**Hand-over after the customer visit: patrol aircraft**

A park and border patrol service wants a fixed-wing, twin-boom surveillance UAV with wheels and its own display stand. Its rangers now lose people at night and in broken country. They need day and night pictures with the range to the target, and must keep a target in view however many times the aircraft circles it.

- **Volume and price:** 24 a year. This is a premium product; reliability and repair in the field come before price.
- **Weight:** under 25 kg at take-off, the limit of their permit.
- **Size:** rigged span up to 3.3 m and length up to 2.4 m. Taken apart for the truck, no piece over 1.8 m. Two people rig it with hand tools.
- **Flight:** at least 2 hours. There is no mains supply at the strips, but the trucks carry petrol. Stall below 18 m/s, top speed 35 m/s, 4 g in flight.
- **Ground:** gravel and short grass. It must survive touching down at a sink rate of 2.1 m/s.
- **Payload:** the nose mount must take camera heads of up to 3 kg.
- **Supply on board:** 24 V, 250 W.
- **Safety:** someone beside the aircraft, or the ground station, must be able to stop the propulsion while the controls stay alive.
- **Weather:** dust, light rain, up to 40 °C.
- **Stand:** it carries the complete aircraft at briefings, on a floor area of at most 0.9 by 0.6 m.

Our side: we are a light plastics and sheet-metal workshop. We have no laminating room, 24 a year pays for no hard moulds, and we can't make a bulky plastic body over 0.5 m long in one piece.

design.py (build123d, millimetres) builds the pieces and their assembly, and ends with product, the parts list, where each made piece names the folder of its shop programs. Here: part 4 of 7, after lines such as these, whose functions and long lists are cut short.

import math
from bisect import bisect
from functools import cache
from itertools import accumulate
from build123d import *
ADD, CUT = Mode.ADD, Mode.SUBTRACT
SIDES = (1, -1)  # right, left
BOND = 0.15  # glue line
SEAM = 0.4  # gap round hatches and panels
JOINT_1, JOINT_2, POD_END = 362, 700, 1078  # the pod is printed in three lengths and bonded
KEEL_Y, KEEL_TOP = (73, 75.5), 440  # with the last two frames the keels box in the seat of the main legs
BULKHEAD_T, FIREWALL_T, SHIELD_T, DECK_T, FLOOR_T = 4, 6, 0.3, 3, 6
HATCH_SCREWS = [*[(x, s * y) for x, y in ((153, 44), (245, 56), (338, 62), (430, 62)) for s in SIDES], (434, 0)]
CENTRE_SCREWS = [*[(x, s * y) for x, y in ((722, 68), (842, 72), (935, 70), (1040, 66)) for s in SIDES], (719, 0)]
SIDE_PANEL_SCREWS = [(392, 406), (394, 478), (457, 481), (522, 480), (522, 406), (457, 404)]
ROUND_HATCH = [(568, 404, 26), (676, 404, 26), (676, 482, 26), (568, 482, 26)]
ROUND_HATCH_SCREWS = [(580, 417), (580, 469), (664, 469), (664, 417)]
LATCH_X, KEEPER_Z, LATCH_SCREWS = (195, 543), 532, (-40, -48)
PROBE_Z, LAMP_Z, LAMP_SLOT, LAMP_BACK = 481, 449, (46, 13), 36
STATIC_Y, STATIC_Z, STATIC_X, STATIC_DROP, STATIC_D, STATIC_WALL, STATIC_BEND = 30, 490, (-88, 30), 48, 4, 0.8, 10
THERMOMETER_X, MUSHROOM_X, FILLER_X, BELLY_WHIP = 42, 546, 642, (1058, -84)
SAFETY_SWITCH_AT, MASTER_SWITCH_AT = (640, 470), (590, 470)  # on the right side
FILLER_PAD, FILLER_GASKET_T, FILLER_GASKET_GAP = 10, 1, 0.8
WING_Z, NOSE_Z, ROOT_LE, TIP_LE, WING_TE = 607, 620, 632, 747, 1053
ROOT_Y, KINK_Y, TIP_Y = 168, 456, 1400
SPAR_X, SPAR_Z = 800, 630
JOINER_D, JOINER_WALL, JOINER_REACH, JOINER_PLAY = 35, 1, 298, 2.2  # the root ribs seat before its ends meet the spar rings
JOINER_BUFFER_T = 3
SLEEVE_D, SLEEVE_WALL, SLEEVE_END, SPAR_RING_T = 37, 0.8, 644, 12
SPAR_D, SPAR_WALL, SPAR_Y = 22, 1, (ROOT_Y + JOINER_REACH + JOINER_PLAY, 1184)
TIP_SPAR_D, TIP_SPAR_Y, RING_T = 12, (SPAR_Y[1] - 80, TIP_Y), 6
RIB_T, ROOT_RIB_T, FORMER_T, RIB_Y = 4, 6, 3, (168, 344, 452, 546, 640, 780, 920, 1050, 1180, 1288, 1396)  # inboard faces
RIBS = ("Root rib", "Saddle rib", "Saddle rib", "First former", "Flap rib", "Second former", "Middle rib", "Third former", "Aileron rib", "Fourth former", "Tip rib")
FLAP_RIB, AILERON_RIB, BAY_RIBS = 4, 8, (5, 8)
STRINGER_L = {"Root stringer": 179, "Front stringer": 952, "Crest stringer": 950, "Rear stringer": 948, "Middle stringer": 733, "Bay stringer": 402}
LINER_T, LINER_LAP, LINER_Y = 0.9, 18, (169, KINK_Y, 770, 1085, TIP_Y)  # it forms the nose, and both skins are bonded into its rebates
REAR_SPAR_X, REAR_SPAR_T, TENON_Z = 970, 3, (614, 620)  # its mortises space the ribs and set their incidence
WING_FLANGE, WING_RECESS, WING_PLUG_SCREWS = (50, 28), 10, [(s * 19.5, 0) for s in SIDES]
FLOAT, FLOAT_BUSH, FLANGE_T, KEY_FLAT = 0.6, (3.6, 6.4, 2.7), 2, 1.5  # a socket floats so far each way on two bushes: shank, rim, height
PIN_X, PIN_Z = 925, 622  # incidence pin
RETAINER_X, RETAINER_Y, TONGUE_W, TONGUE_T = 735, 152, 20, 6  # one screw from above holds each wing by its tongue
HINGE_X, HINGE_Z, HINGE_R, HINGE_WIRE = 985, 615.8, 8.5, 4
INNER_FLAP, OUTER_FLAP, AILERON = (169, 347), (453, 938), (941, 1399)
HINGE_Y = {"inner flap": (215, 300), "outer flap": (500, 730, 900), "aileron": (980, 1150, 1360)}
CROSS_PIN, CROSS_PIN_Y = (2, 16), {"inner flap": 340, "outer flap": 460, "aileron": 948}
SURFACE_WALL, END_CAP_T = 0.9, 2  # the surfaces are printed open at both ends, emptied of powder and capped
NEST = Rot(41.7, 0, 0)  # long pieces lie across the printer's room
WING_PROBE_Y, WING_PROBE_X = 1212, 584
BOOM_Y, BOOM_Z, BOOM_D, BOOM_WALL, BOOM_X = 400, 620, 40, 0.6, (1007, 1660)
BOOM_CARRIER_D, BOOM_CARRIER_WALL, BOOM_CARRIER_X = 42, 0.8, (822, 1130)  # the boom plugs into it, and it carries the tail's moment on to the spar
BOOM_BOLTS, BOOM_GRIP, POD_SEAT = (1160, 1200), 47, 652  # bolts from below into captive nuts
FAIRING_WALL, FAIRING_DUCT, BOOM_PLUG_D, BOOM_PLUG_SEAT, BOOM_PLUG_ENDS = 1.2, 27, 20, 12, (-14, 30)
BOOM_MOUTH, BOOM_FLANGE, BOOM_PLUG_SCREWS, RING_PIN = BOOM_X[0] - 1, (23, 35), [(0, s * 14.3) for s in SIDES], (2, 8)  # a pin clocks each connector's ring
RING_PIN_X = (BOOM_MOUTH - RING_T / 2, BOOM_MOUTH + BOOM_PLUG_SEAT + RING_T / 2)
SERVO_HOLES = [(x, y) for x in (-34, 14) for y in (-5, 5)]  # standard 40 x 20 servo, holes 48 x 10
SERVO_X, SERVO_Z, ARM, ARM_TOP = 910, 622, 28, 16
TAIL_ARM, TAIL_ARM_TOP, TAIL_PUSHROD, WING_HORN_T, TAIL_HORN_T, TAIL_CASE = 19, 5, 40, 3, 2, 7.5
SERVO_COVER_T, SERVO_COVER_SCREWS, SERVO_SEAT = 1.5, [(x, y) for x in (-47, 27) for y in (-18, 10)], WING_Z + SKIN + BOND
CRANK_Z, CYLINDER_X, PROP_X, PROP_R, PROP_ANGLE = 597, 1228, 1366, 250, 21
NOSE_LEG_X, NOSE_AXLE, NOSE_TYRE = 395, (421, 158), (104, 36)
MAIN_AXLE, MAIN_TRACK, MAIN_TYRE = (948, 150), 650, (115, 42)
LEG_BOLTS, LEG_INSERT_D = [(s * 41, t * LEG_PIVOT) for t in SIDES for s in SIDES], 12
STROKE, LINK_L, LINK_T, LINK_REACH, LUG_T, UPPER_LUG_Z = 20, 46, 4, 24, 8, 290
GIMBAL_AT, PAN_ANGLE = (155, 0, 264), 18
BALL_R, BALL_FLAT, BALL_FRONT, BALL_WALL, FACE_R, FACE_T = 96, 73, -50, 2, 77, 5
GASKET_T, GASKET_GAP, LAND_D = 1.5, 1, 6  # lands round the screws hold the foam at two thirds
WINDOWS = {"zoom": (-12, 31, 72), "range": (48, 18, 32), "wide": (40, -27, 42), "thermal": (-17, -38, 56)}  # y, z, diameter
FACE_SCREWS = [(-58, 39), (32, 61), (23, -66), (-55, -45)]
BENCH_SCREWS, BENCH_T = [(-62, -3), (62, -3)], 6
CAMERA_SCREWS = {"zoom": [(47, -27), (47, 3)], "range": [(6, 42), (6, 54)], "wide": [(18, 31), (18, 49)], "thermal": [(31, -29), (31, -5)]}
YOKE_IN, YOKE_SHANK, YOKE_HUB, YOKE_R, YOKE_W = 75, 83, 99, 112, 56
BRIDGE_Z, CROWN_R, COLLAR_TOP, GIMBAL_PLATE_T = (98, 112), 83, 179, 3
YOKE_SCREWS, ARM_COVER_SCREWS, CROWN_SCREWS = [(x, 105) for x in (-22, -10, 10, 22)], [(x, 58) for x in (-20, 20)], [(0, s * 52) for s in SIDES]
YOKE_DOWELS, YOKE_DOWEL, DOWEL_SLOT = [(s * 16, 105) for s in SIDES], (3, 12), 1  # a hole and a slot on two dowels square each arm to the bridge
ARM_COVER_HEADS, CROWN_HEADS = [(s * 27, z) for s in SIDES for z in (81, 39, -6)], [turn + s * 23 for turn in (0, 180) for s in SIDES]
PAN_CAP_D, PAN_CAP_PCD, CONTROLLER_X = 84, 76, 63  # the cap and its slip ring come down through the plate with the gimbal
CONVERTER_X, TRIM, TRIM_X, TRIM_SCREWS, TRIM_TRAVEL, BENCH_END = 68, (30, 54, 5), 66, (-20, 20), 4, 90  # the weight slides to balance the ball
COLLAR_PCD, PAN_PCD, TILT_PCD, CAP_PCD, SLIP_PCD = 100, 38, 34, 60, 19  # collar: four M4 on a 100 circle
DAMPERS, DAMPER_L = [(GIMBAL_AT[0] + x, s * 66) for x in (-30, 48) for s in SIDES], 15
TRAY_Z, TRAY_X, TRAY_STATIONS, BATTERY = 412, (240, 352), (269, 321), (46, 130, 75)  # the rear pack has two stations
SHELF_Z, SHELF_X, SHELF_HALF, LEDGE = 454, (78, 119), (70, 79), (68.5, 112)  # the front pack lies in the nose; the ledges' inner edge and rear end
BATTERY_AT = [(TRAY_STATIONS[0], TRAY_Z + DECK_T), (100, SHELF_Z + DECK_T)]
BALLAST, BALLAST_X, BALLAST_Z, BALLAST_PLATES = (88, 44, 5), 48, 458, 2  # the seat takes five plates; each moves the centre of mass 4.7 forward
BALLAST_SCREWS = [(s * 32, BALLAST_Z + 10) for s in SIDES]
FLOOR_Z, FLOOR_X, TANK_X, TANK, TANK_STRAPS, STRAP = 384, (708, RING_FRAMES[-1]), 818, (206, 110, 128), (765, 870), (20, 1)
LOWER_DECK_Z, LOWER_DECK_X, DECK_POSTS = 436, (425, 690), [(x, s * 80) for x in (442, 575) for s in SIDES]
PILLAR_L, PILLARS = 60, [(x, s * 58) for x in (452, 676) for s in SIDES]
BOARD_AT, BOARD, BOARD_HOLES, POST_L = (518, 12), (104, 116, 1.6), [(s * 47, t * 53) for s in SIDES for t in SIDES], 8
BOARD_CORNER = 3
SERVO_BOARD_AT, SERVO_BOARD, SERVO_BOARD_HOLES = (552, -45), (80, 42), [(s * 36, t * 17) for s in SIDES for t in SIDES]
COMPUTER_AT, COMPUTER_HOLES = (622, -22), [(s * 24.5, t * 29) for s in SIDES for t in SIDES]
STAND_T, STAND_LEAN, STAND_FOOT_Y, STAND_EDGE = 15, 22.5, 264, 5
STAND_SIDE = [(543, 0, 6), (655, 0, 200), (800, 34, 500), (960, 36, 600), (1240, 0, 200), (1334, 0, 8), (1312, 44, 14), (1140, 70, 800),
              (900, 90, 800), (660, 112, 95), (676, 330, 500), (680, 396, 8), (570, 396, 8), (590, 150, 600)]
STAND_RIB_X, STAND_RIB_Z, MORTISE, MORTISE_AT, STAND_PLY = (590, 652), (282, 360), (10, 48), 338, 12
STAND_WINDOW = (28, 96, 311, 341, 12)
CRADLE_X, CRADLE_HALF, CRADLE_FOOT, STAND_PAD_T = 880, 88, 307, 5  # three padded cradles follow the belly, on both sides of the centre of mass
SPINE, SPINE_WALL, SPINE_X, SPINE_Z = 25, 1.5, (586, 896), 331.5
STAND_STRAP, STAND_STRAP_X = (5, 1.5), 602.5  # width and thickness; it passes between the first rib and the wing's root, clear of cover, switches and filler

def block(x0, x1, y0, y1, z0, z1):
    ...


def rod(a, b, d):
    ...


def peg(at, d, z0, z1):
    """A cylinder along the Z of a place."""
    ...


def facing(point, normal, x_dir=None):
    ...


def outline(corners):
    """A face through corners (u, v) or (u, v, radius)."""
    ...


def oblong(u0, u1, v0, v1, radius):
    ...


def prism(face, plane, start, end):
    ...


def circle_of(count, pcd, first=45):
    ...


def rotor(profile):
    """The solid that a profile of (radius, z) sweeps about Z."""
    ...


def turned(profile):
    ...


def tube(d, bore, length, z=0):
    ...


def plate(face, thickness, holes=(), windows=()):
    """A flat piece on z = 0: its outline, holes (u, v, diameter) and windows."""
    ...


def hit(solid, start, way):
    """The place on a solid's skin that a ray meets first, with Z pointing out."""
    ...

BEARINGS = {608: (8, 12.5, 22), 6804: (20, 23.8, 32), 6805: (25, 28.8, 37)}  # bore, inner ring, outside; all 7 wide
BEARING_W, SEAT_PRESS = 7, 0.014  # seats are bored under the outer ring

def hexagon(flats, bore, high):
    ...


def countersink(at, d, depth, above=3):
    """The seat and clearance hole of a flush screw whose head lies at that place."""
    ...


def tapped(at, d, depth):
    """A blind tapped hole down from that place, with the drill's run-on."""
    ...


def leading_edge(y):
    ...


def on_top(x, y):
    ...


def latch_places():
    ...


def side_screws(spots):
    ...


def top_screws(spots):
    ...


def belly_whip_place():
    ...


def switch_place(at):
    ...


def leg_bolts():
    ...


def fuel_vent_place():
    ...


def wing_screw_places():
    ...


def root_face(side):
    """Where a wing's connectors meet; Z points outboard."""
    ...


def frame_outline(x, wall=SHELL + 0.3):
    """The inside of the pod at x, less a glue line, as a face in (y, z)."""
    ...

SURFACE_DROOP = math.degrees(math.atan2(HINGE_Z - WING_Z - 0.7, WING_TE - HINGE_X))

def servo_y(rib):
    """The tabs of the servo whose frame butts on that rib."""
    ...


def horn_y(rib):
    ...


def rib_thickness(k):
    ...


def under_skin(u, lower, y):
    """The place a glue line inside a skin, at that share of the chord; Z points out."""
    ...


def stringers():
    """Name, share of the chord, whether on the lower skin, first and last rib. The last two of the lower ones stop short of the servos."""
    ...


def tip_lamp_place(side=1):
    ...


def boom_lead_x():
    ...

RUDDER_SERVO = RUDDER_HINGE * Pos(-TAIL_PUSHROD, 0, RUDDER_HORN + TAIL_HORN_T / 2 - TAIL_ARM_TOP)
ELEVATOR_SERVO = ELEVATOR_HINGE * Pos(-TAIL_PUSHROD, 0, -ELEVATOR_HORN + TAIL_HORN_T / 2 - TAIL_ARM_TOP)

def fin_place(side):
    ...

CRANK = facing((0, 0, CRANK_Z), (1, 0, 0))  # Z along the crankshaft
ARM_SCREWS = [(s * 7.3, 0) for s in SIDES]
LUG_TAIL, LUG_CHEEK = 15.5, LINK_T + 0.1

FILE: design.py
def make_steering_arm():
    face = outline([(-14, -14, 12), (14, -14, 12), (14, 8, 10), (5, ARM + 5, 4), (-5, ARM + 5, 4), (-14, 8, 10)])
    return plate(face, DECK_T, [(0, 0, 5.5), (0, ARM, 3), *[(*p, 3.4) for p in ARM_SCREWS]])


def link_lug_outline():
    return outline([(-LINK_REACH - 6, LUG_CHEEK, 1), (-15, LUG_CHEEK), (-15, -15, 14), (10, -15, 10), (21, -5, 5), (21, 5, 5), (10, 15, 10), (-12, 15, 10), (-LINK_REACH - 6, LUG_CHEEK + 8, 2)])


@cache
def make_link_lug():
    with BuildPart() as lug:
        add(plate(link_lug_outline(), LUG_T, [(0, 0, 20), (LUG_TAIL, 0, 4)]))
        add(rod((-LINK_REACH, 0, LUG_T / 2), (-LINK_REACH, 20, LUG_T / 2), 4), mode=CUT)
    return lug.part


@cache
def make_torque_link():
    return plate(oblong(-5.5, LINK_L + 5.5, -5.5, 5.5, 5.4), LINK_T, [(0, 0, 5), (LINK_L, 0, 5)])


# ================================================================ Gimbal, about the middle of the ball; it looks along -X
PAN_FLANGE, PAN_BEARINGS, PAN_STATOR, PAN_ENCODER, PAN_NUT = BRIDGE_Z[1] + 5, (121, 139), (149, 163), (166, 171), (171, 176)
TILT_SEAT, TILT_BEARING, TILT_STATOR, TILT_NUT = BALL_FLAT - 4, 77, (85, 94), (94, 98)
SPIGOT_L, IDLE_FLOAT, WAVE_SPRING = 6, 1, (24, 20.3, 0.3, 1.5)  # outside, bore, sheet and fitted height
IDLE_STEP = TILT_BEARING + BEARING_W + WAVE_SPRING[3]
SLIP_BORE, SLIP_L, SLIP_STUB, CAP_T, CAP_R, PAN_SEAT, CAP_GROMMET_Y = 13, 24, (7, 8), 3, 34.5, (BEARINGS[6805][2] - SEAT_PRESS) / 2, 26.5
COLLAR = [(19, PAN_BEARINGS[0] - 1), (22, PAN_BEARINGS[0] - 1), (22, 143), (35, 143), (35, COLLAR_TOP - 6), (56, COLLAR_TOP - 6), (56, COLLAR_TOP), (32, COLLAR_TOP),
          (32, PAN_ENCODER[0]), (31, PAN_ENCODER[0]), (31, PAN_STATOR[0]), (29, PAN_STATOR[0]), (29, 147), (19, 147), (PAN_SEAT, 146.5), (PAN_SEAT, PAN_BEARINGS[1]), (17, PAN_BEARINGS[1]),
          (17, PAN_BEARINGS[0] + BEARING_W), (PAN_SEAT, PAN_BEARINGS[0] + BEARING_W), (PAN_SEAT, PAN_BEARINGS[0] - 0.5)]
# The head hangs on the upper pan bearing. The nut clamps only the encoder ring, on a step of the shaft; a wave spring under the lower bearing preloads the pair.
PAN_SPRING, PAN_JOURNAL, PAN_STEP, PAN_THREAD = (28.6, 25.3, 0.4, 1.5), 24.97, PAN_ENCODER[0] - 1, 22
PAN_SHOULDER = PAN_BEARINGS[0] - PAN_SPRING[3]
PAN_SHAFT = [(SLIP_BORE / 2, BRIDGE_Z[1] - 3), (9.5, BRIDGE_Z[1] - 3), (9.98, BRIDGE_Z[1] - 2.5), (9.98, BRIDGE_Z[1]), (25, BRIDGE_Z[1]), (25, PAN_FLANGE), (14.4, PAN_FLANGE),
             (14.4, PAN_SHOULDER), (PAN_JOURNAL / 2, PAN_SHOULDER), (PAN_JOURNAL / 2, PAN_STEP - 0.3), (PAN_JOURNAL / 2 - 0.3, PAN_STEP), (PAN_THREAD / 2, PAN_STEP), (PAN_THREAD / 2, PAN_NUT[0] - 3),
             (PAN_THREAD / 2 - 0.8, PAN_NUT[0] - 3), (PAN_THREAD / 2 - 0.8, PAN_NUT[0] - 0.5), (PAN_THREAD / 2, PAN_NUT[0] - 0.5), (PAN_THREAD / 2, PAN_NUT[1] + 0.3), (PAN_THREAD / 2 - 0.7, PAN_NUT[1] + 1),
             (SLIP_BORE / 2 + 0.6, PAN_NUT[1] + 1), (SLIP_BORE / 2, PAN_NUT[1] + 0.4)]
SHAFT_FLANGE = [(SLIP_BORE / 2, TILT_SEAT - SPIGOT_L), (9.5, TILT_SEAT - SPIGOT_L), (9.99, TILT_SEAT - SPIGOT_L + 0.5), (9.99, TILT_SEAT), (22, TILT_SEAT), (22, BALL_FLAT), (11.5, BALL_FLAT)]
SHAFT_END = [(8.2, TILT_NUT[0] - 3), (8.2, TILT_NUT[0] - 0.5), (9, TILT_NUT[0] - 0.5), (9, TILT_NUT[1] - 0.5), (8.4, TILT_NUT[1] + 0.1), (SLIP_BORE / 2 + 0.6, TILT_NUT[1] + 0.1), (SLIP_BORE / 2, TILT_NUT[1] - 0.5)]
# The motor's bearing locates the ball. The idle one slides on its shaft under a wave spring, which takes up the nylon's scatter and growth.
TILT_SHAFT = [*SHAFT_FLANGE, (11.5, TILT_BEARING), (10, TILT_BEARING), (10, TILT_NUT[0] - 3.5), (9.5, TILT_NUT[0] - 3), *SHAFT_END]
IDLE_SHAFT = [*SHAFT_FLANGE, (11.5, TILT_BEARING - IDLE_FLOAT), (9.985, TILT_BEARING - IDLE_FLOAT), (9.985, IDLE_STEP - 0.3), (9.7, IDLE_STEP), (9, IDLE_STEP), (9, TILT_NUT[0] - 3), *SHAFT_END]
FACE_X = BALL_FRONT - GASKET_GAP - FACE_T
PANE_SEAT, PANE_T, PANE_LAP = 3, 2, 2
CAP_SCREWS, PAN_CAP_SCREWS = circle_of(4, CAP_PCD), circle_of(2, PAN_CAP_PCD, 0)
COLLAR_SCREWS = circle_of(2, COLLAR_PCD, 60) + circle_of(2, COLLAR_PCD, 120)  # a straight key reaches them through the cover's opening


def outward(side, at=0.0):
    """Z along the tilt axis toward one arm, Y up."""
    return facing((0, side * at, 0), (0, side, 0), (-side, 0, 0))


def make_gimbal_plate():
    x0, x1, end = DAMPERS[0][0] - GIMBAL_AT[0], DAMPERS[-1][0] - GIMBAL_AT[0], CONTROLLER_X + 21
    right = [(end, 25, 6), (x1 + 8, 74, 6), (x0 - 8, 74, 6), (-50, 30, 20)]
    holes = [(0, 0, PAN_CAP_D + 1), *[(*p, 4.5) for p in COLLAR_SCREWS], *[(x - GIMBAL_AT[0], y, 4.5) for x, y in DAMPERS]]
    windows = [*[oblong(-16, 34, s * 60 - 7, s * 60 + 7, 6) for s in SIDES], oblong(52, end - 8, -14, 14, 6)]
    return plate(outline(right + [(x, -y, r) for x, y, r in reversed(right)]), GIMBAL_PLATE_T, holes, windows)


def make_pan_cap():
    holes = [(0, 0, SLIP_BORE + 0.3), *[(0, s * CAP_GROMMET_Y, 9) for s in SIDES], *[(*p, 2.5) for p in circle_of(2, SLIP_PCD, 0)], *[(*p, 2.9) for p in PAN_CAP_SCREWS]]
    return plate(Face(Wire.make_circle(PAN_CAP_D / 2)), CAP_T, holes)


@cache
def make_cap_grommet():
    return turned([(3, -1), (5.3, -1), (5.3, 0), (4.5, 0), (4.5, CAP_T), (5.3, CAP_T), (5.3, CAP_T + 1), (3, CAP_T + 1)])


@cache
def make_damper():
    return turned([(0, -6), (2, -6), (2, 0), (7.5, 0), (7.5, 2), (6, DAMPER_L / 2), (7.5, DAMPER_L - 2), (7.5, DAMPER_L), (2, DAMPER_L), (2, DAMPER_L - 7), (0, DAMPER_L - 7)])


def make_pan_collar():
    with BuildPart() as collar:
        revolve(Plane.XZ * outline(COLLAR), Axis.Z)
        add([peg(Pos(*p), d, COLLAR_TOP - 7, COLLAR_TOP + 1) for d, spots in ((4, COLLAR_SCREWS), (2.5, PAN_CAP_SCREWS)) for p in spots], mode=CUT)
    return collar.part


def make_pan_shaft():
    with BuildPart() as shaft:
        revolve(Plane.XZ * outline(PAN_SHAFT), Axis.Z)
        add([peg(Pos(*p), 3, BRIDGE_Z[1] - 1, PAN_FLANGE + 1) for p in circle_of(4, PAN_PCD)], mode=CUT)
    return shaft.part


def stator(outside, bore, z0, z1):
    with BuildPart() as piece:
        add(tube(outside, bore, z1 - z0, z0))
        with BuildSketch(Plane.XY.offset(z1)):
            with PolarLocations((outside + bore) / 4 - 0.5, 12):
                Rectangle((outside - bore) / 2 - 4, 1.5)
        extrude(amount=-1, mode=CUT)
    return piece.part


def hubbed(bore, hub, outside, z0, z1, z2, z3):
    return turned([(bore / 2, z0), (hub / 2, z0), (hub / 2, z1), (outside / 2, z1), (outside / 2, z2), (hub / 2, z2), (hub / 2, z3), (bore / 2, z3)])


def make_pan_stator():
    return stator(61.96, 41, *PAN_STATOR)


def make_pan_rotor():
    return hubbed(25.02, 28, 40, PAN_BEARINGS[1] + BEARING_W, *PAN_STATOR, PAN_STEP)


def make_pan_encoder():
    return plate(Face(Wire.make_circle(31.98)), 3, [(0, 0, 42), (0, -27, 6)])


def make_pan_encoder_ring():
    return hubbed(PAN_THREAD + 0.04, 28, 41, PAN_STEP, PAN_ENCODER[0], PAN_ENCODER[1] - 1, PAN_ENCODER[1])


def ring_nut(outside, thread, z0, z1):
    with BuildPart() as nut:
        add(tube(outside, thread, z1 - z0, z0))
        with BuildSketch(Plane.XY.offset(z0)):
            with PolarLocations(outside / 2, 4):
                Rectangle(3, 4)
        extrude(amount=z1 - z0, mode=CUT)
    return nut.part


def make_pan_nut():
    return ring_nut(31, PAN_THREAD, *PAN_NUT)


@cache
def make_slip_ring():
    """Capsule; its flange bears on z = 0."""
    with BuildPart() as ring:
        revolve(Plane.XZ * outline([(0, 2), (12.5, 2), (12.5, 0), (6.2, 0), (6.2, -SLIP_L), (2.55, -SLIP_L), (2.55, 6 - SLIP_L), (0, 6 - SLIP_L)]), Axis.Z)
        add([peg(Pos(*p), 2.8, -1, 3) for p in circle_of(2, SLIP_PCD, 0)], mode=CUT)
    return ring.part


@cache
def make_slip_ring_rotor():
    r, end = SLIP_STUB[0] / 2, -SLIP_L - SLIP_STUB[1]
    return turned([(0, 5.9 - SLIP_L), (2.5, 5.9 - SLIP_L), (2.5, -SLIP_L - 0.3), (r, -SLIP_L - 0.3), (r, end), (0, end)])


@cache
def make_drive_bush():
    """Silicone tube on the slip ring's rotor; the shaft turns it by friction, and it pulls out with the capsule"""
    return tube(SLIP_BORE + 0.2, SLIP_STUB[0] - 0.1, SLIP_STUB[1] - 1, -SLIP_L - SLIP_STUB[1])


def bridge_outline():
    return oblong(-YOKE_W / 2, YOKE_W / 2, -YOKE_IN, YOKE_IN, 1)


def bridge_windows():
    return [Pos(s * 16, t * 43.5) * oblong(-8, 8, -16.5, 16.5, 5) for s in SIDES for t in SIDES]


def make_yoke_bridge():
    z0, z1 = BRIDGE_Z
    with BuildPart() as bridge:
        extrude(Plane.XY.offset(z0) * bridge_outline(), z1 - z0)
        add([block(-5, 5, -100, 100, z0 - 1, z0 + 8)], mode=CUT)  # cable groove
        add([prism(window, Plane.XY, z0 - 1, z1 + 1) for window in bridge_windows()], mode=CUT)
        add([peg(Pos(), 20, z0 - 1, z1 + 1), *[peg(Pos(*p), 3.4, z0, z1) for p in circle_of(4, PAN_PCD)], *[peg(Pos(*p), 3, z0, z1) for p in CROWN_SCREWS]], mode=CUT)
        add([peg(Pos(*p), 6, z0, z0 + 7) for p in circle_of(4, PAN_PCD)], mode=CUT)
        add([tapped(outward(s, YOKE_IN) * Pos(*p), 3, 9) for s in SIDES for p in YOKE_SCREWS], mode=CUT)
        add([peg(outward(s, YOKE_IN) * Pos(*p), YOKE_DOWEL[0], -YOKE_DOWEL[1] / 2 - 1, 1) for s in SIDES for p in YOKE_DOWELS], mode=CUT)
    return bridge.part


def arm_outline():
    return outline([(-33, -33, 32), (33, -33, 32), (33, 24, 20), (YOKE_W / 2, 44, 20), (YOKE_W / 2, BRIDGE_Z[1], 3), (-YOKE_W / 2, BRIDGE_Z[1], 3), (-YOKE_W / 2, 44, 20), (-33, 24, 20)])


ARM_SEATS = (54, TILT_STATOR[0]), (BEARINGS[6804][2] - SEAT_PRESS, TILT_BEARING)
ARM_RELIEF = (38, TILT_BEARING + BEARING_W)  # the rotor and the encoder ring turn clear of the arm
ARM_HUB_TOP, ARM_BORES, ARM_DUCT, ARM_WINDOW = 33, (ARM_SEATS[0], ARM_RELIEF, ARM_SEATS[1], (29, YOKE_IN)), (0, 101, 8), (-12, 12, 46, 90, 8)
ARM_POCKET = (60, 38, 7)  # a ring on the inner side, for lightness


@cache
def make_yoke_arm():
    """Z points outward along the tilt axis, Y up."""
    with BuildPart() as arm:
        extrude(Plane.XY.offset(YOKE_IN) * arm_outline(), YOKE_HUB - YOKE_IN)
        add(block(-50, 50, ARM_HUB_TOP, 200, YOKE_SHANK, 200), mode=CUT)
        for d, floor in ARM_BORES:
            add(peg(Pos(), d, floor, 200), mode=CUT)
        add([block(-4, 4, 20, 40, YOKE_HUB - 6, 200), prism(oblong(*ARM_WINDOW), Plane.XY, 0, 200), peg(Pos(*ARM_DUCT[:2]), ARM_DUCT[2], 0, 200)], mode=CUT)
        add(tube(*ARM_POCKET, YOKE_IN), mode=CUT)
        add([*[peg(Pos(*p), 3.4, 0, 200) for p in YOKE_SCREWS], *[peg(Pos(*p), 3, 0, 200) for p in ARM_COVER_SCREWS + YOKE_DOWELS[:1]], *[tapped(Pos(*p, YOKE_HUB), 2.5, 7) for p in CAP_SCREWS]], mode=CUT)
        with BuildSketch(Plane.XY.offset(YOKE_IN)), Locations(YOKE_DOWELS[1]):
            SlotCenterToCenter(DOWEL_SLOT, YOKE_DOWEL[0])
        extrude(amount=YOKE_SHANK - YOKE_IN, mode=CUT)
    return arm.part


def make_duct_sleeve():
    """It keeps the leads off the edges of the arm's duct"""
    return tube(ARM_DUCT[2] - 0.1, ARM_DUCT[2] - 1, YOKE_SHANK - YOKE_IN)


@cache
def make_arm_cap():
    holes = [(0, 0, SLIP_BORE + 0.3), *[(*p, 2.5) for p in circle_of(2, SLIP_PCD, 0)], *[(*p, 2.9) for p in CAP_SCREWS]]
    return plate(Face(Wire.make_circle(CAP_R)), CAP_T, holes)


def screw_head(at):
    """The head of a cover's screw; printed with the cover"""
    return at * rotor([(0, -0.2), (0.8, -0.2), (0.8, 0.7), (1.5, 0.7), (2.2, 0.2), (2.2, -0.7), (0, -0.7)])


@cache
def make_arm_cover():
    top = BRIDGE_Z[1] + 3

    def shape(less, start):
        r = YOKE_R - less
        with BuildSketch() as half:
            with BuildLine():
                Polyline((0, -r), (0, top - less), (93 - less, top - less), (r, 72), (r, 0))
                RadiusArc((r, 0), (0, -r), r)
            make_face()
        side = outline([(less - 42, less - 48, 38 - less), (42 - less, less - 48, 38 - less), (42 - less, 70), (32 - less, 200), (less - 32, 200), (less - 42, 70)])
        return Solid.revolve(half.face(), 360, Axis.Y) & prism(side, Plane.XY, start, 200)

    with BuildPart() as cover:
        add(skin := shape(0, YOKE_IN))
        add([screw_head(hit(skin, (*p, 200), (0, 0, -1))) for p in ARM_COVER_HEADS])
        add(shape(1.4, YOKE_IN - 1).cut(*[peg(Pos(*p), 9.5, YOKE_SHANK, 200) for p in ARM_COVER_SCREWS]), mode=CUT)
        add([Pos(*p) * rotor([(0, YOKE_IN), (1.7, YOKE_IN), (1.7, YOKE_SHANK + 20), (3, YOKE_SHANK + 20), (3, 200), (0, 200)]) for p in ARM_COVER_SCREWS], mode=CUT)
    return cover.part


def make_yoke_crown():
    z = BRIDGE_Z[1]
    with BuildPart() as crown:
        revolve(Plane.XZ * outline([(26, z), (CROWN_R - 1.5, z), (CROWN_R - 1.5, z - 15), (CROWN_R, z - 15), (CROWN_R, z + 2.5, 2), (55, z + 2.5), (55, z + 17), (53.5, z + 17), (53.5, z + 2.5), (26, z + 2.5)]), Axis.Z)
        add([screw_head(Rot(0, 0, turn) * facing((CROWN_R, 0, z - 6), (1, 0, 0))) for turn in CROWN_HEADS])
        add([block(-100, 100, s * (YOKE_IN - SEAM), s * 100, 0, 200) for s in SIDES], mode=CUT)
        add([peg(Pos(*p), 7, z + 2.5, z + 20) for p in CROWN_SCREWS], mode=CUT)
        add([peg(Pos(*p), 3.4, z - 1, z + 20) for p in CROWN_SCREWS], mode=CUT)
    return crown.part


def flanged_shaft(profile):
    with BuildPart() as shaft:
        revolve(Plane.XZ * outline(profile), Axis.Z)
        add([countersink(Pos(*p, BALL_FLAT), 3, 5) for p in circle_of(4, TILT_PCD)], mode=CUT)
    return shaft.part


def make_tilt_shaft():
    return flanged_shaft(TILT_SHAFT)


def make_idle_shaft():
    return flanged_shaft(IDLE_SHAFT)


def wave_washer(outside, bore, sheet, high):
    """Three waves, drawn 0.2 into the rings that they press on"""
    wave = lambda d: Edge.make_spline([Vector(*p, (high + 0.4 - sheet) * (1 - math.cos(k * math.pi / 4)) / 2 - 0.2) for k, p in enumerate(circle_of(24, d, 0))], periodic=True)
    with BuildPart() as spring:
        add(Solid.extrude(Face.make_surface_from_curves(wave(bore), wave(outside)), (0, 0, sheet)))
    return spring.part


def make_wave_spring():
    return wave_washer(*WAVE_SPRING)


def make_pan_spring():
    return wave_washer(*PAN_SPRING)


def make_tilt_stator():
    return stator(53.96, 37, *TILT_STATOR)


def make_tilt_rotor():
    return hubbed(20.02, 23, 36, TILT_BEARING + BEARING_W, TILT_STATOR[0], TILT_STATOR[1] - 0.5, TILT_STATOR[1])


def make_tilt_encoder():
    return tube(53.96, 37, 3, TILT_STATOR[0])


def make_tilt_encoder_ring():
    return turned([(9.01, IDLE_STEP), (18, IDLE_STEP), (18, TILT_STATOR[0] + 4), (11.5, TILT_STATOR[0] + 4), (11.5, TILT_STATOR[1]), (9.01, TILT_STATOR[1])])


@cache
def make_tilt_nut():
    return ring_nut(26, 18, *TILT_NUT)


def face_outline(radius, flat):
    """A circle with a flat at each side, in (y, z)."""
    return (Face(Wire.make_circle(radius)) & oblong(-flat, flat, -200, 200, 1)).face()


def ball_mouth():
    return face_outline(70.5, 68).cut(*[Pos(*p) * Face(Wire.make_circle(5.2)) for p in FACE_SCREWS]).face()


def bench_slot():
    """It steadies the bench's tail"""
    upper = [(BENCH_END - 7, 2.1), (BENCH_END - 5, 0.1), (BENCH_END + 1.5, 0.1)]
    return outline(upper + [(x, -BENCH_T - z) for x, z in reversed(upper)])


def make_ball_shell():
    ball = lambda less: Solid.make_sphere(BALL_R - less, Plane.YZ) & block(BALL_FRONT + 2 * less, 200, less - BALL_FLAT, BALL_FLAT - less, -200, 200)
    solid = [*[peg(outward(s), 48, TILT_SEAT - 7, 200) for s in SIDES], *[rod((BALL_FRONT, *p), (BALL_FRONT + 8.5, *p), 8.8) for p in FACE_SCREWS],
             block(BENCH_END - 6, 200, -12, 12, -BENCH_T - 3, 3)]
    with BuildPart() as shell:
        add(ball(0))
        add(ball(BALL_WALL).cut(*solid), mode=CUT)
        add(prism(ball_mouth(), Plane.YZ, BALL_FRONT - 1, BALL_FRONT + 2 * BALL_WALL + 0.1), mode=CUT)
        add([rod((BALL_FRONT - GASKET_GAP, *p), (BALL_FRONT + 1, *p), LAND_D) for p in FACE_SCREWS])
        add([outward(s) * rotor([(0, 50), (10, 50), (10, TILT_SEAT), (22.2, TILT_SEAT), (22.2, 80), (0, 80)]) for s in SIDES], mode=CUT)  # both bores are reamed in one pass
        add(prism(bench_slot(), Plane.XZ, -13, 13), mode=CUT)
        add([*[peg(outward(s) * Pos(*p), 2.4, 55, 80) for s in SIDES for p in circle_of(4, TILT_PCD)], *[rod((BALL_FRONT - 2, *p), (BALL_FRONT + 7, *p), 2.4) for p in FACE_SCREWS]], mode=CUT)
        add(facing((0, 0, 0), (1, 0, 0)) * rotor([(BALL_R - 8, -32), (BALL_R, -32), (BALL_R, -31), (BALL_R - 8, -31)]) - Solid.make_sphere(BALL_R - 0.6, Plane.YZ), mode=CUT)  # seam of the front ring
    return shell.part


def make_face_gasket():
    """Closed-cell foam, at its free thickness. The bench's screws and the tilt shafts' flanges are bedded in sealant."""
    return plate(face_outline(FACE_R, BALL_FLAT), GASKET_T, [(*p, LAND_D + 0.2) for p in FACE_SCREWS], [ball_mouth()])


def make_breather():
    """Closes the tilt shaft on the motor's side, and keeps the ball dry."""
    r, top = SLIP_BORE / 2, TILT_NUT[1]
    return turned([(0, top - 24), (r - 1, top - 24), (r + 0.02, top - 12), (r + 0.02, top), (2, top), (2, top - 3), (0, top - 3)])


def make_faceplate():
    """Lies in (y, z), its front on z = 0 of the piece."""
    with BuildPart() as face:
        add(plate(face_outline(FACE_R, BALL_FLAT), FACE_T, [(y, z, d - 2 * PANE_LAP) for y, z, d in WINDOWS.values()]))
        add([peg(Pos(y, z), d + 2 * BOND, -1, PANE_SEAT) for y, z, d in WINDOWS.values()], mode=CUT)
        add([countersink(facing((*p, 0), (0, 0, -1)), 3, FACE_T + 1) for p in FACE_SCREWS + BENCH_SCREWS], mode=CUT)
    return face.part


def pane(name):
    return tube(WINDOWS[name][2], 0, PANE_T)


def make_zoom_window():
    return pane("zoom")


def make_rangefinder_window():
    return pane("range")


def make_wide_window():
    return pane("wide")


def make_thermal_window():
    return pane("thermal")


def bench_outline():
    x = FACE_X + FACE_T
    right = [(BENCH_END, 10, 3), (78, 28, 6), (54, 36, 8), (26, 59, 6), (x + 22, 59, 3), (x + 17, 66, 3), (x, 66)]
    return outline(right + [(u, -v, *rest) for u, v, *rest in reversed(right)])


def bench_windows():
    return [oblong(-42, -6, -50, -8, 6), oblong(-42, -6, 2, 50, 6), oblong(0, 22, -48, 20, 6), oblong(30, 48, 14, 30, 6)]


def trim_screws():
    return [(TRIM_X, y) for y in TRIM_SCREWS]


def make_trim_weight():
    long, wide, thick = TRIM
    slots = [oblong(-TRIM_TRAVEL - 1.8, TRIM_TRAVEL + 1.8, y - 1.8, y + 1.8, 1.75) for y in TRIM_SCREWS]
    return plate(oblong(-long / 2, long / 2, -wide / 2, wide / 2, 4), thick, windows=slots)

def make_optical_bench():
    with BuildPart() as bench:
        add(plate(bench_outline(), BENCH_T, [(*p, 3) for screws in (*CAMERA_SCREWS.values(), trim_screws()) for p in screws], bench_windows()))
        add([tapped(facing((FACE_X + FACE_T, y, z + BENCH_T), (-1, 0, 0)), 3, 8) for y, z in BENCH_SCREWS], mode=CUT)
    return bench.part


def camera(name, lens_d, x0, x1, width, height):
    """A lens barrel, a body and a foot on the bench; the upper cameras stand on it, the lower hang from it."""
    y, z, _ = WINDOWS[name]
    up, seat, r, front = (1, 0, lens_d / 2, BALL_FRONT + 0.5) if z > 0 else (-1, -BENCH_T, lens_d / 2, BALL_FRONT + 0.5)
    screws = CAMERA_SCREWS[name]
    barrel = [(0, front + 7), (0.5 * r, front + 9), (0.55 * r, front + 6), (0.7 * r, front + 6), (0.7 * r, front + 3), (0.86 * r, front + 3), (0.86 * r, front), (r, front), (r, x0), (0, x0)]
    with BuildPart() as piece:
        add(facing((0, y, z), (1, 0, 0)) * rotor(barrel))
        add(prism(oblong(y - width / 2, y + width / 2, *sorted((seat + up, seat + up * height)), 7), Plane.YZ, x0, x1))
        add(block(x1 - 14, screws[0][0] + 5, screws[0][1] - 4, screws[1][1] + 4, seat, seat + 3 * up))
        add([peg(Pos(*p), 3.4, -20, 20) for p in screws], mode=CUT)
    return piece.part


def make_zoom_camera():
    return camera("zoom", 60, -12, 42, 46, 57)


def make_rangefinder():
    return camera("range", 25, -30, 1, 20, 30)


def make_wide_camera():
    return camera("wide", 34, -22, 13, 28, 34)


def make_thermal_camera():
    return camera("thermal", 48, -14, 26, 40, 50)


# ================================================================ Equipment
def strap_slots(xs, half):
    return [oblong(x - STRAP[0] / 2 - 1, x + STRAP[0] / 2 + 1, s * (half + STRAP[1] / 2) - 2.5, s * (half + STRAP[1] / 2) + 2.5, 1.5) for x in xs for s in SIDES]


def strap(width, height, deck, corner):
    """Webbing round a load and the deck under it; Z runs along the aircraft."""
    with BuildPart() as piece:
        with BuildSketch():
            for by, mode in ((STRAP[1], ADD), (0, CUT)):
                w = width / 2 + by
                add(outline([(-w, -deck - by, 0.3 + by), (w, -deck - by, 0.3 + by), (w, height + by, corner + by), (-w, height + by, corner + by)]), mode=mode)
        extrude(amount=STRAP[0] / 2, both=True)
    return piece.part


def make_battery_tray():
    return plate(oblong(*TRAY_X, -80, 80, 5), DECK_T, [(x, y, 28) for x in TRAY_STATIONS for y in (-36, 0, 36)], strap_slots(TRAY_STATIONS, BATTERY[1] / 2))


def make_battery_shelf():
    x, right = BATTERY_AT[1][0], [(*corner, 3) for corner in zip(SHELF_X, SHELF_HALF)]
    return plate(outline(right + [(u, -v, r) for u, v, r in reversed(right)]), DECK_T, [(x, y, 22) for y in (-36, 0, 36)], strap_slots([x], BATTERY[1] / 2))


@cache
def make_ballast_plate():
    """Lies in (y, z); of stainless, which leaves the compass alone. The stack is chosen when the aircraft is weighed with its payload."""
    wide, high, thick = BALLAST
    return plate(oblong(-wide / 2, wide / 2, BALLAST_Z - high / 2, BALLAST_Z + high / 2, 12), thick, [(*p, 4.5) for p in BALLAST_SCREWS])


@cache
def make_battery():
    long, wide, high = BATTERY
    with BuildPart() as pack:
        extrude(Plane.YZ * oblong(-wide / 2, wide / 2, 0, high, 8), long / 2, both=True)
    return pack.part


@cache
def make_battery_strap():
    return strap(*BATTERY[1:], DECK_T, 8)


def make_floor():
    x0, x1 = FLOOR_X
    face = oblong(x0, x1 - BOND, BOND - KEEL_Y[0], KEEL_Y[0] - BOND, 5)
    windows = [oblong(x, x + 50, -44, 44, 12) for x in (x0 + 14, x0 + 76, x0 + 138)] + [oblong(MAIN_AXLE[0] - 28, MAIN_AXLE[0] + 28, -34, 34, 12)]
    return plate(face, FLOOR_T, [(*p, LEG_INSERT_D + 0.2) for p in leg_bolts()], windows + strap_slots(TANK_STRAPS, TANK[1] / 2))


def make_tank():
    long, wide, high = TANK
    with BuildPart() as tank:
        extrude(Plane.YZ * oblong(-wide / 2, wide / 2, 0, high, 16), long / 2, both=True)
        fillet(tank.edges().group_by(Axis.X)[0] + tank.edges().group_by(Axis.X)[-1], 10)
        add([peg(Pos(18 - long / 2, 0), 26, high - 1, high + 10), rod((long / 2 - 1, 0, 60), (long / 2 + 8, 0, 60), 16)])
    return tank.part


@cache
def make_tank_strap():
    return strap(*TANK[1:], FLOOR_T, 16)


def deck_holes(centre, holes):
    return [(centre[0] + x, centre[1] + y) for x, y in holes]


def make_lower_deck():
    holes = [(*p, 3.4) for p in DECK_POSTS + PILLARS + deck_holes(BOARD_AT, BOARD_HOLES)] + [(*p, 2.9) for p in deck_holes(COMPUTER_AT, COMPUTER_HOLES)]
    windows = [oblong(484, 552, -30, 30, 10), oblong(606, 638, -42, -2, 8), *[oblong(480, 556, s * 65 - 13, s * 65 + 13, 10) for s in SIDES]]
    return plate(oblong(*LOWER_DECK_X, -90, 90, 8), DECK_T, holes + [(440, 0, 16)], windows)


def make_upper_deck():
    holes = [(*p, 3.4) for p in PILLARS + deck_holes(SERVO_BOARD_AT, SERVO_BOARD_HOLES)]
    return plate(oblong(PILLARS[0][0] - 9, PILLARS[-1][0] + 9, -68, 68, 8), DECK_T, holes, [oblong(556, 588, -14, 44, 10)])


def spacer_post(flats, thread, length):
    with BuildPart() as post:
        add(hexagon(flats, thread - 0.5, length))
        add([peg(Pos(), thread, -1, 8), peg(Pos(), thread, length - 8, length + 1)] if length > 16 else peg(Pos(), thread, -1, length + 1), mode=CUT)
    return post.part


@cache
def make_pillar():
    return spacer_post(6, 3, PILLAR_L)


@cache
def make_board_post():
    return spacer_post(5.5, 3, POST_L)


@cache
def make_computer_post():
    return spacer_post(4.5, 2.5, POST_L)


def circuit_board(long, wide, holes):
    return plate(oblong(-long / 2, long / 2, -wide / 2, wide / 2, BOARD_CORNER), BOARD[2], [(*p, 3.2) for p in holes])


def make_power_board():
    return circuit_board(*BOARD[:2], BOARD_HOLES)


def make_servo_board():
    return circuit_board(*SERVO_BOARD, SERVO_BOARD_HOLES)


def make_image_computer():
    """Single-board computer 85 x 56, holes 58 x 49, under its heat sink."""
    with BuildPart() as computer:
        add(plate(oblong(-28, 28, -52.5, 32.5, 3), 1.6, [(*p, 2.7) for p in COMPUTER_HOLES]))
        add([block(-18, 18, -22, 22, 1.6, 6), *[block(x - 1, x + 1, -22, 22, 6, 16) for x in range(-16, 17, 4)], *[block(x - 7.5, x + 7.5, -54, -35, 1.6, 16) for x in (-18, 0, 18)]])
    return computer.part


def boxed_unit(long, wide, high, fins=0):
    """An electronic unit in its case, with a row of sockets at each end."""
    with BuildPart() as unit:
        extrude(oblong(-long / 2, long / 2, -wide / 2, wide / 2, 3), high)
        chamfer(unit.edges().group_by(Axis.Z)[-1], 1)
        with BuildSketch(Plane.XY.offset(high)):
            with GridLocations(long - 12, wide / 3.5, 2, 3):
                Rectangle(4, wide / 5)
            if fins:
                with GridLocations(0, (wide - 6) / fins, 1, fins):
                    Rectangle(long - 24, (wide - 6) / fins / 2)
        extrude(amount=-3, mode=CUT)
    return unit.part


def make_autopilot():
    with BuildPart() as autopilot:
        add(boxed_unit(94, 44, 16))
        extrude(Plane.XY.offset(16) * oblong(-19, 19, -19, 19, 3), 16)
    return autopilot.part


def make_receiver():
    return boxed_unit(47, 27, 15)


def make_telemetry_radio():
    return boxed_unit(57, 33, 13, 5)


def make_video_transmitter():
    return boxed_unit(70, 50, 20, 8)


def make_generator_regulator():
    return boxed_unit(70, 46, 26, 8)


def make_battery_switch():
    return boxed_unit(30, 36, 14)


def make_servo_regulator():
    return boxed_unit(62, 34, 18, 6)


def make_gimbal_controller():
    return boxed_unit(46, 40, 12)


def make_camera_converter():
    return boxed_unit(50, 26, 18, 4)


def make_gimbal_sensor():
    return boxed_unit(24, 18, 6)


# ================================================================ Stand
def stand_place(side):
    """The frame of a leaning side: X aft, Y up its slope, Z from its face at the right to its face at the left."""
    lean = math.radians(STAND_LEAN)
    foot = STAND_EDGE * (1 - math.cos(lean)) + (STAND_T - STAND_EDGE) * math.sin(lean)
    return facing((0, side * STAND_FOOT_Y, foot), (0, -math.cos(lean), -side * math.sin(lean))) * Pos(0, 0, -STAND_T * (side < 0))


def mortises():
    return [oblong(x - 0.1, x + STAND_PLY + 0.1, MORTISE_AT - MORTISE[1] / 2, MORTISE_AT + MORTISE[1] / 2, 4.2) for x in STAND_RIB_X]


def stand_side(side):
    with BuildPart() as piece:
        extrude(outline(STAND_SIDE), STAND_T)
        fillet(piece.edges().group_by(Axis.Z)[0] + piece.edges().group_by(Axis.Z)[-1], STAND_EDGE)
        add([prism(face, Plane.XY, *((STAND_T - MORTISE[0], STAND_T + 1) if side > 0 else (-1, MORTISE[0]))) for face in mortises()], mode=CUT)
    return piece.part


def make_right_stand_side():
    return stand_side(1)


def make_left_stand_side():
    return stand_side(-1)


def under_belly(face, x, by):
    """What of a face in (y, z) lies that far outside the belly, at a rib."""
    return (face - frame_outline(x + STAND_PLY / 2, -by)).face()


def cradle(x, right, windows=()):
    """A plywood rib under the belly's pad; right is one side of its blank, from the bottom up."""
    spine = Pos(0, SPINE_Z) * oblong(-SPINE / 2 - 0.1, SPINE / 2 + 0.1, -SPINE / 2 - 0.1, SPINE / 2 + 0.1, 0.1)
    return plate(under_belly(outline(right + [(-y, *rest) for y, *rest in reversed(right)]), x, STAND_PAD_T), STAND_PLY, windows=[spine, *windows])


@cache
def make_stand_rib():
    inner = lambda up, depth=0: tuple((stand_place(1) * Pos(0, up, STAND_T - depth)).position)[1:]
    (y0, z0), (y1, z1), half, deep = inner(0), inner(1), MORTISE[1] / 2 - 4.5, MORTISE[0] - 0.5
    at_height = lambda z: (y0 + (y1 - y0) * (z - z0) / (z1 - z0), z)
    windows = [oblong(*sorted(s * y for y in STAND_WINDOW[:2]), *STAND_WINDOW[2:]) for s in SIDES]
    return cradle(STAND_RIB_X[0], [(60, STAND_RIB_Z[0] + 16, 150), at_height(STAND_RIB_Z[0]), inner(MORTISE_AT - half), inner(MORTISE_AT - half, deep),
                                   inner(MORTISE_AT + half, deep), inner(MORTISE_AT + half), at_height(STAND_RIB_Z[1]), (CRADLE_HALF, STAND_RIB_Z[1] + 12)], windows)


def make_stand_cradle():
    return cradle(CRADLE_X, [(24, CRADLE_FOOT, 20), (CRADLE_HALF + 3, CRADLE_FOOT + 48, 10), (CRADLE_HALF + 3, CRADLE_FOOT + 73)])


def make_stand_spine():
    with BuildPart() as spine:
        with BuildSketch(Plane.YZ):
            Rectangle(SPINE, SPINE)
            Rectangle(SPINE - 2 * SPINE_WALL, SPINE - 2 * SPINE_WALL, mode=CUT)
        extrude(amount=SPINE_X[1] - SPINE_X[0])
    return spine.part


def cradle_pad(x):
    """Foam, drawn 0.3 into the belly."""
    seat = frame_outline(x + STAND_PLY / 2, -STAND_PAD_T) & oblong(-CRADLE_HALF, CRADLE_HALF, 300, CRADLE_FOOT + 73, 1)
    return plate(under_belly(seat.face(), x, -0.3), STAND_PLY)


@cache
def make_stand_pad():
    return cradle_pad(STAND_RIB_X[0])


def make_cradle_pad():
    return cradle_pad(CRADLE_X)


def tight_round(points):
    """The corners of a band drawn tight round points."""
    points, corners = sorted(set(points)), []
    for run in (points, points[::-1]):
        start = len(corners)
        for p in run:
            while len(corners) > start + 1:
                (u0, v0), (u1, v1) = corners[-2:]
                if (u1 - u0) * (p[1] - v0) > (v1 - v0) * (p[0] - u0):
                    break
                corners.pop()
            corners.append(p)
        corners.pop()
    return corners


def make_stand_strap():
    """Round the fuselage, over the raised frame of the round hatch, and under the stand's spine"""
    (wide, thick), z0, z1 = STAND_STRAP, ROUND_HATCH[0][1] - 7, ROUND_HATCH[-1][1] + 7
    off_skin = lambda by: [(p.X, p.Y) for edge in frame_outline(STAND_STRAP_X + wide, -by).edges() for p in [edge @ ((k + 0.5) / 150) for k in range(150)]]
    hatch_frame = [(y, z) for y, z in off_skin(2) if y < 0 and z0 < z < z1]
    inner = tight_round(off_skin(0.05) + hatch_frame + [(s * SPINE / 2, SPINE_Z - SPINE / 2) for s in SIDES])
    outer = tight_round([(y + u, z + v) for y, z in inner for u, v in circle_of(24, 2 * thick, 0)])
    return plate(outline(outer), wide, windows=[outline(inner)])


# ================================================================ Where every copy lies
HERE, TURNED, FLIPPED = Location(), Rot(0, 0, 180), Rot(180, 0, 0)
AFT, FORWARD, UP, DOWN = (1, 0, 0), (-1, 0, 0), (0, 0, 1), (0, 0, -1)
NOSE, MOUNT = Pos(NOSE_LEG_X, 0), Pos(*GIMBAL_AT)
YOKE = MOUNT * Rot(0, 0, PAN_ANGLE)
WALL_FRONT, WALL_BACK = POD_END - FIREWALL_T, POD_END + SHIELD_T
WING_SERVOS = [(s, rib) for rib in (FLAP_RIB, AILERON_RIB) for s in SIDES]
PROP_FACE = CRANK * Rot(0, 0, PROP_ANGLE)
PLAY = 0.1  # between a pushrod's eye and the face it swings on


def across_x(x):
    return Location(Plane.YZ.offset(x))


def spanwise(side, x, y, z, x_dir=AFT):
    """A place on a wing with Z pointing outboard."""
    return facing((x, side * y, z), (0, side, 0), x_dir)


def at_each(place, spots, z=0.0, turn=HERE):
    return [place * Pos(*p, z) * turn for p in spots]


def rib_places(*ribs):
    return [Pos(0, s * RIB_Y[k] + rib_thickness(k) * (s > 0)) * Location(Plane.XZ) for k in ribs for s in SIDES]


def stringer_place(side, u, lower, first, last):
    middle = (RIB_Y[first] + RIB_Y[last] + rib_thickness(last)) / 2
    at, ahead = (Plane(under_skin(u, lower, middle + dy)) for dy in (0, 80))
    handed = lambda v: (v.X, side * v.Y, v.Z)
    return facing(handed(at.origin), handed(at.z_dir), handed(ahead.origin - at.origin))


def hinge_place(side, y):
    return spanwise(side, HINGE_X, y, HINGE_Z) * Rot(0, 0, side * SURFACE_DROOP)


def either_way(middle, side, thickness):
    """A flat piece about its middle plane, turned over for the side of -Y."""
    return middle * (HERE if side > 0 else FLIPPED) * Pos(0, 0, -thickness / 2)


def wing_servo_place(side, rib):
    return spanwise(side, SERVO_X, servo_y(rib), SERVO_Z)


def wheel_places():
    return [spanwise(s, MAIN_AXLE[0], MAIN_TRACK / 2, MAIN_AXLE[1]) for s in SIDES] + [spanwise(-1, NOSE_AXLE[0], 0, NOSE_AXLE[1])]


def fuselage_places():
    gasket, switches = on_top(FILLER_X, 0) * Pos(0, 0, 0.5), [switch_place(at) for at in (SAFETY_SWITCH_AT, MASTER_SWITCH_AT)]
    filler = gasket * Pos(0, 0, FILLER_GASKET_GAP)
    return {
        **{name: [HERE] for name in ("Nose tub", "Mid tub", "Centre section", "Forward cover", "Hatch frame", "Top hatch", "Centre cover", "Side panel", "Round hatch", "Landing lamp")},
        "Front bulkhead": [across_x(JOINT_1 - BULKHEAD_T / 2)],
        "Wing bulkhead": [across_x(JOINT_2 - BULKHEAD_T / 2)],
        "Firewall": [across_x(WALL_FRONT)],
        "Heat shield": [across_x(POD_END)],
        "Hatch screw": top_screws(HATCH_SCREWS),
        "Centre cover screw": top_screws(CENTRE_SCREWS),
        "Panel screw": side_screws(SIDE_PANEL_SCREWS + ROUND_HATCH_SCREWS),
        "Latch": latch_places(),
        "Latch keeper": latch_places(),
        "Latch screw": [at * Pos(0, v, 1.5) for at in latch_places() for v in LATCH_SCREWS],
        "Nose probe": [facing((0, 0, PROBE_Z), FORWARD, (0, -1, 0))],
        "Static tube": [Pos(0, STATIC_Y, STATIC_Z)],
        "Static plug": [facing((STATIC_X[0], STATIC_Y, STATIC_Z - STATIC_DROP), DOWN)],
        "Air thermometer": [on_top(THERMOMETER_X, 0) * Pos(0, 0, BOND)],
        "Mushroom antenna": [on_top(MUSHROOM_X, 0) * Pos(0, 0, BOND)],
        "Fuel filler": [filler],
        "Filler gasket": [gasket],
        "Filler screw": at_each(filler, [(s * 20, 0) for s in SIDES], 2.5),
        "Fuel vent": [fuel_vent_place()],
        "Belly whip": [belly_whip_place()],
        "Safety switch": switches[:1],
        "Master switch": switches[1:],
        "Switch nut": [at * Pos(0, 0, -4) * FLIPPED for at in switches],
    }


def wing_places():
    servos = [wing_servo_place(*servo) for servo in WING_SERVOS]
    pin = lambda s, rib, x, z, more=0.0, x_dir=AFT: spanwise(s, x, servo_y(rib) + ARM_TOP + more, z - ARM, x_dir)
    both = lambda x, y, z: [spanwise(s, x, y, z) for s in SIDES]
    in_bays = lambda z, thickness: [either_way(Pos(SERVO_X, s * servo_y(rib), z + thickness / 2), s, thickness) for s, rib in WING_SERVOS]
    root_faces, boom_mouths = [Location(root_face(s)) for s in SIDES], [facing((BOOM_MOUTH, s * BOOM_Y, BOOM_Z), AFT, UP) for s in SIDES]
    floats = [at for faces, spots, z in ((root_faces, WING_PLUG_SCREWS, -WING_RECESS), (boom_mouths, BOOM_PLUG_SCREWS, 0)) for face in faces for at in at_each(face, spots, z)]
    rear_spar_places = [across_x(REAR_SPAR_X), facing((REAR_SPAR_X + REAR_SPAR_T, 0, 0), FORWARD, (0, -1, 0))]
    return {
        **{f"{side} {name}": [HERE] for side in ("Right", "Left") for name in ("upper skin", "lower skin", "upper root skin", "lower root skin", "tip", "probe cuff")},
        **{name: rib_places(*[k for k, other in enumerate(RIBS) if other == name]) for name in RIBS},
        **{name: [stringer_place(s, *row[1:]) for s in SIDES for row in stringers() if row[0] == name] for name in STRINGER_L},
        "Root liner": [HERE, Pos(0, -LINER_Y[0] - LINER_Y[1])],
        **{f"{side} {name} liner": [HERE] for side in ("Right", "Left") for name in ("inner", "middle", "outer")},
        "Inner rear spar": rear_spar_places,
        "Outer rear spar": rear_spar_places,
        "Joiner": [spanwise(1, SPAR_X, -ROOT_Y - JOINER_REACH, SPAR_Z)],
        "Spar sleeve": both(SPAR_X, ROOT_Y, SPAR_Z),
        "Main spar": both(SPAR_X, SPAR_Y[0], SPAR_Z),
        "Spar ring": both(SPAR_X, SPAR_Y[0], SPAR_Z) + both(SPAR_X, SLEEVE_END - SPAR_RING_T, SPAR_Z),
        "Joiner buffer": both(SPAR_X, SPAR_Y[0] - JOINER_BUFFER_T, SPAR_Z),
        "Tip spar": both(SPAR_X, TIP_SPAR_Y[0], SPAR_Z),
        "Tip spar ring": both(SPAR_X, TIP_SPAR_Y[0], SPAR_Z) + both(SPAR_X, SPAR_Y[1] - RING_T, SPAR_Z),
        "Incidence pin": both(PIN_X, ROOT_Y - 20, PIN_Z),
        "Wing tongue": [Pos(RETAINER_X, s * RETAINER_Y, SPAR_Z - TONGUE_T / 2) * turn for s, turn in zip(SIDES, (HERE, TURNED))],
        "Wing screw": wing_screw_places(),
        "Wing socket": root_faces,
        "Wing plug": root_faces,
        "Float bush": floats,
        "Socket screw": [at * Pos(0, 0, FLOAT_BUSH[2]) for at in floats],
        "Plug screw": [at for faces, spots, z in ((root_faces, WING_PLUG_SCREWS, 0), (boom_mouths, BOOM_PLUG_SCREWS, BOOM_PLUG_SEAT)) for face in faces for at in at_each(face, spots, z - FLANGE_T, FLIPPED)],
        "Hinge lug": [at for ys in HINGE_Y.values() for y in ys for at in both(HINGE_X, y, HINGE_Z)],
        "Inner flap": [hinge_place(s, INNER_FLAP[0]) for s in SIDES],
        "Outer flap": [hinge_place(s, OUTER_FLAP[0]) * NEST.inverse() for s in SIDES],
        "Aileron": [hinge_place(s, AILERON[0]) * NEST.inverse() for s in SIDES],
        "Surface cap": [hinge_place(s, y) for y0, y1 in (INNER_FLAP, OUTER_FLAP, AILERON) for s in SIDES for y in (y0, y1 - END_CAP_T)],
        "Flap rod": [hinge_place(s, INNER_FLAP[0] + 1) for s in SIDES],
        "Aileron rod": [hinge_place(s, AILERON[0] + 1) for s in SIDES],
        "Cross pin": [hinge_place(s, y) * facing((0, s * CROSS_PIN[1] / 2, 0), (0, -s, 0)) for y in CROSS_PIN_Y.values() for s in SIDES],
        "Wing horn": [either_way(hinge_place(s, horn_y(rib)), s, WING_HORN_T) for s, rib in WING_SERVOS],
        "Wing servo": servos,
        "Wing servo arm": [at * (HERE if s > 0 else TURNED) for at, (s, _) in zip(servos, WING_SERVOS)],
        "Wing servo screw": [at for servo in servos for at in at_each(servo, SERVO_HOLES, 2.5)],
        "Wing servo nut": [at for servo in servos for at in at_each(servo, SERVO_HOLES, -RIB_T, FLIPPED)],
        "Wing pushrod": [pin(*servo, SERVO_X, SERVO_Z, PLAY, (HINGE_X - SERVO_X, 0, HINGE_Z - SERVO_Z)) for servo in WING_SERVOS],
        "Wing arm pin": [pin(*servo, SERVO_X, SERVO_Z) for servo in WING_SERVOS],
        "Wing horn pin": [pin(*servo, HINGE_X, HINGE_Z) for servo in WING_SERVOS],
        "Servo frame": in_bays(SERVO_SEAT, RIB_T),
        "Servo cover": in_bays(SERVO_SEAT - SERVO_COVER_T, SERVO_COVER_T),
        "Servo mount": [Pos(SERVO_X, s * servo_y(rib) + RIB_T * (s < 0), SERVO_Z) * Location(Plane.XZ) for s, rib in WING_SERVOS],
        "Servo cover screw": [facing((SERVO_X + x, s * (servo_y(rib) + y), SERVO_SEAT - SERVO_COVER_T), DOWN) for s, rib in WING_SERVOS for x, y in SERVO_COVER_SCREWS],
        "Green lamp": [tip_lamp_place(1)],
        "Red lamp": [tip_lamp_place(-1)],
        "Wing probe": [facing((leading_edge(WING_PROBE_Y), s * WING_PROBE_Y, NOSE_Z), FORWARD) for s in SIDES],
        "Boom saddle": [Pos(0, s * BOOM_Y) for s in SIDES],
        "Boom sleeve": [Pos(0, s * BOOM_Y) for s in SIDES],
        "Boom": [Pos(0, s * BOOM_Y, BOOM_Z) for s in SIDES],
        "Boom antenna": [Pos(boom_lead_x(), s * BOOM_Y, POD_SEAT) for s in SIDES],
        "Boom insert": [Pos(0, s * BOOM_Y, BOOM_Z) for s in SIDES],
        "Boom socket": boom_mouths,
        "Boom plug": boom_mouths,
        "Boom ring": [at * Pos(0, 0, BOOM_PLUG_SEAT) for at in boom_mouths],
        "Boom carrier": [Pos(0, s * BOOM_Y, BOOM_Z) for s in SIDES],
        "Carrier ring": [at * Pos(0, 0, -RING_T) for at in boom_mouths],
        "Ring pin": [Pos(x, s * BOOM_Y, BOOM_Z + d / 2 - RING_PIN[1] - 0.1) for x, d in zip(RING_PIN_X, (BOOM_CARRIER_D, BOOM_D)) for s in SIDES],
        "Boom bolt": [facing((x, s * BOOM_Y, BOOM_Z - BOOM_GRIP / 2), DOWN) for s in SIDES for x in BOOM_BOLTS],
        "Boom nut": [Pos(x, s * BOOM_Y, BOOM_Z + BOOM_GRIP / 2) for s in SIDES for x in BOOM_BOLTS],
    }


def tail_servos():
    """Each servo's place, and the side of it on which its arm stands."""
    return [*[(fin_place(s) * RUDDER_SERVO, -1) for s in SIDES], (ELEVATOR_SERVO, 1)]
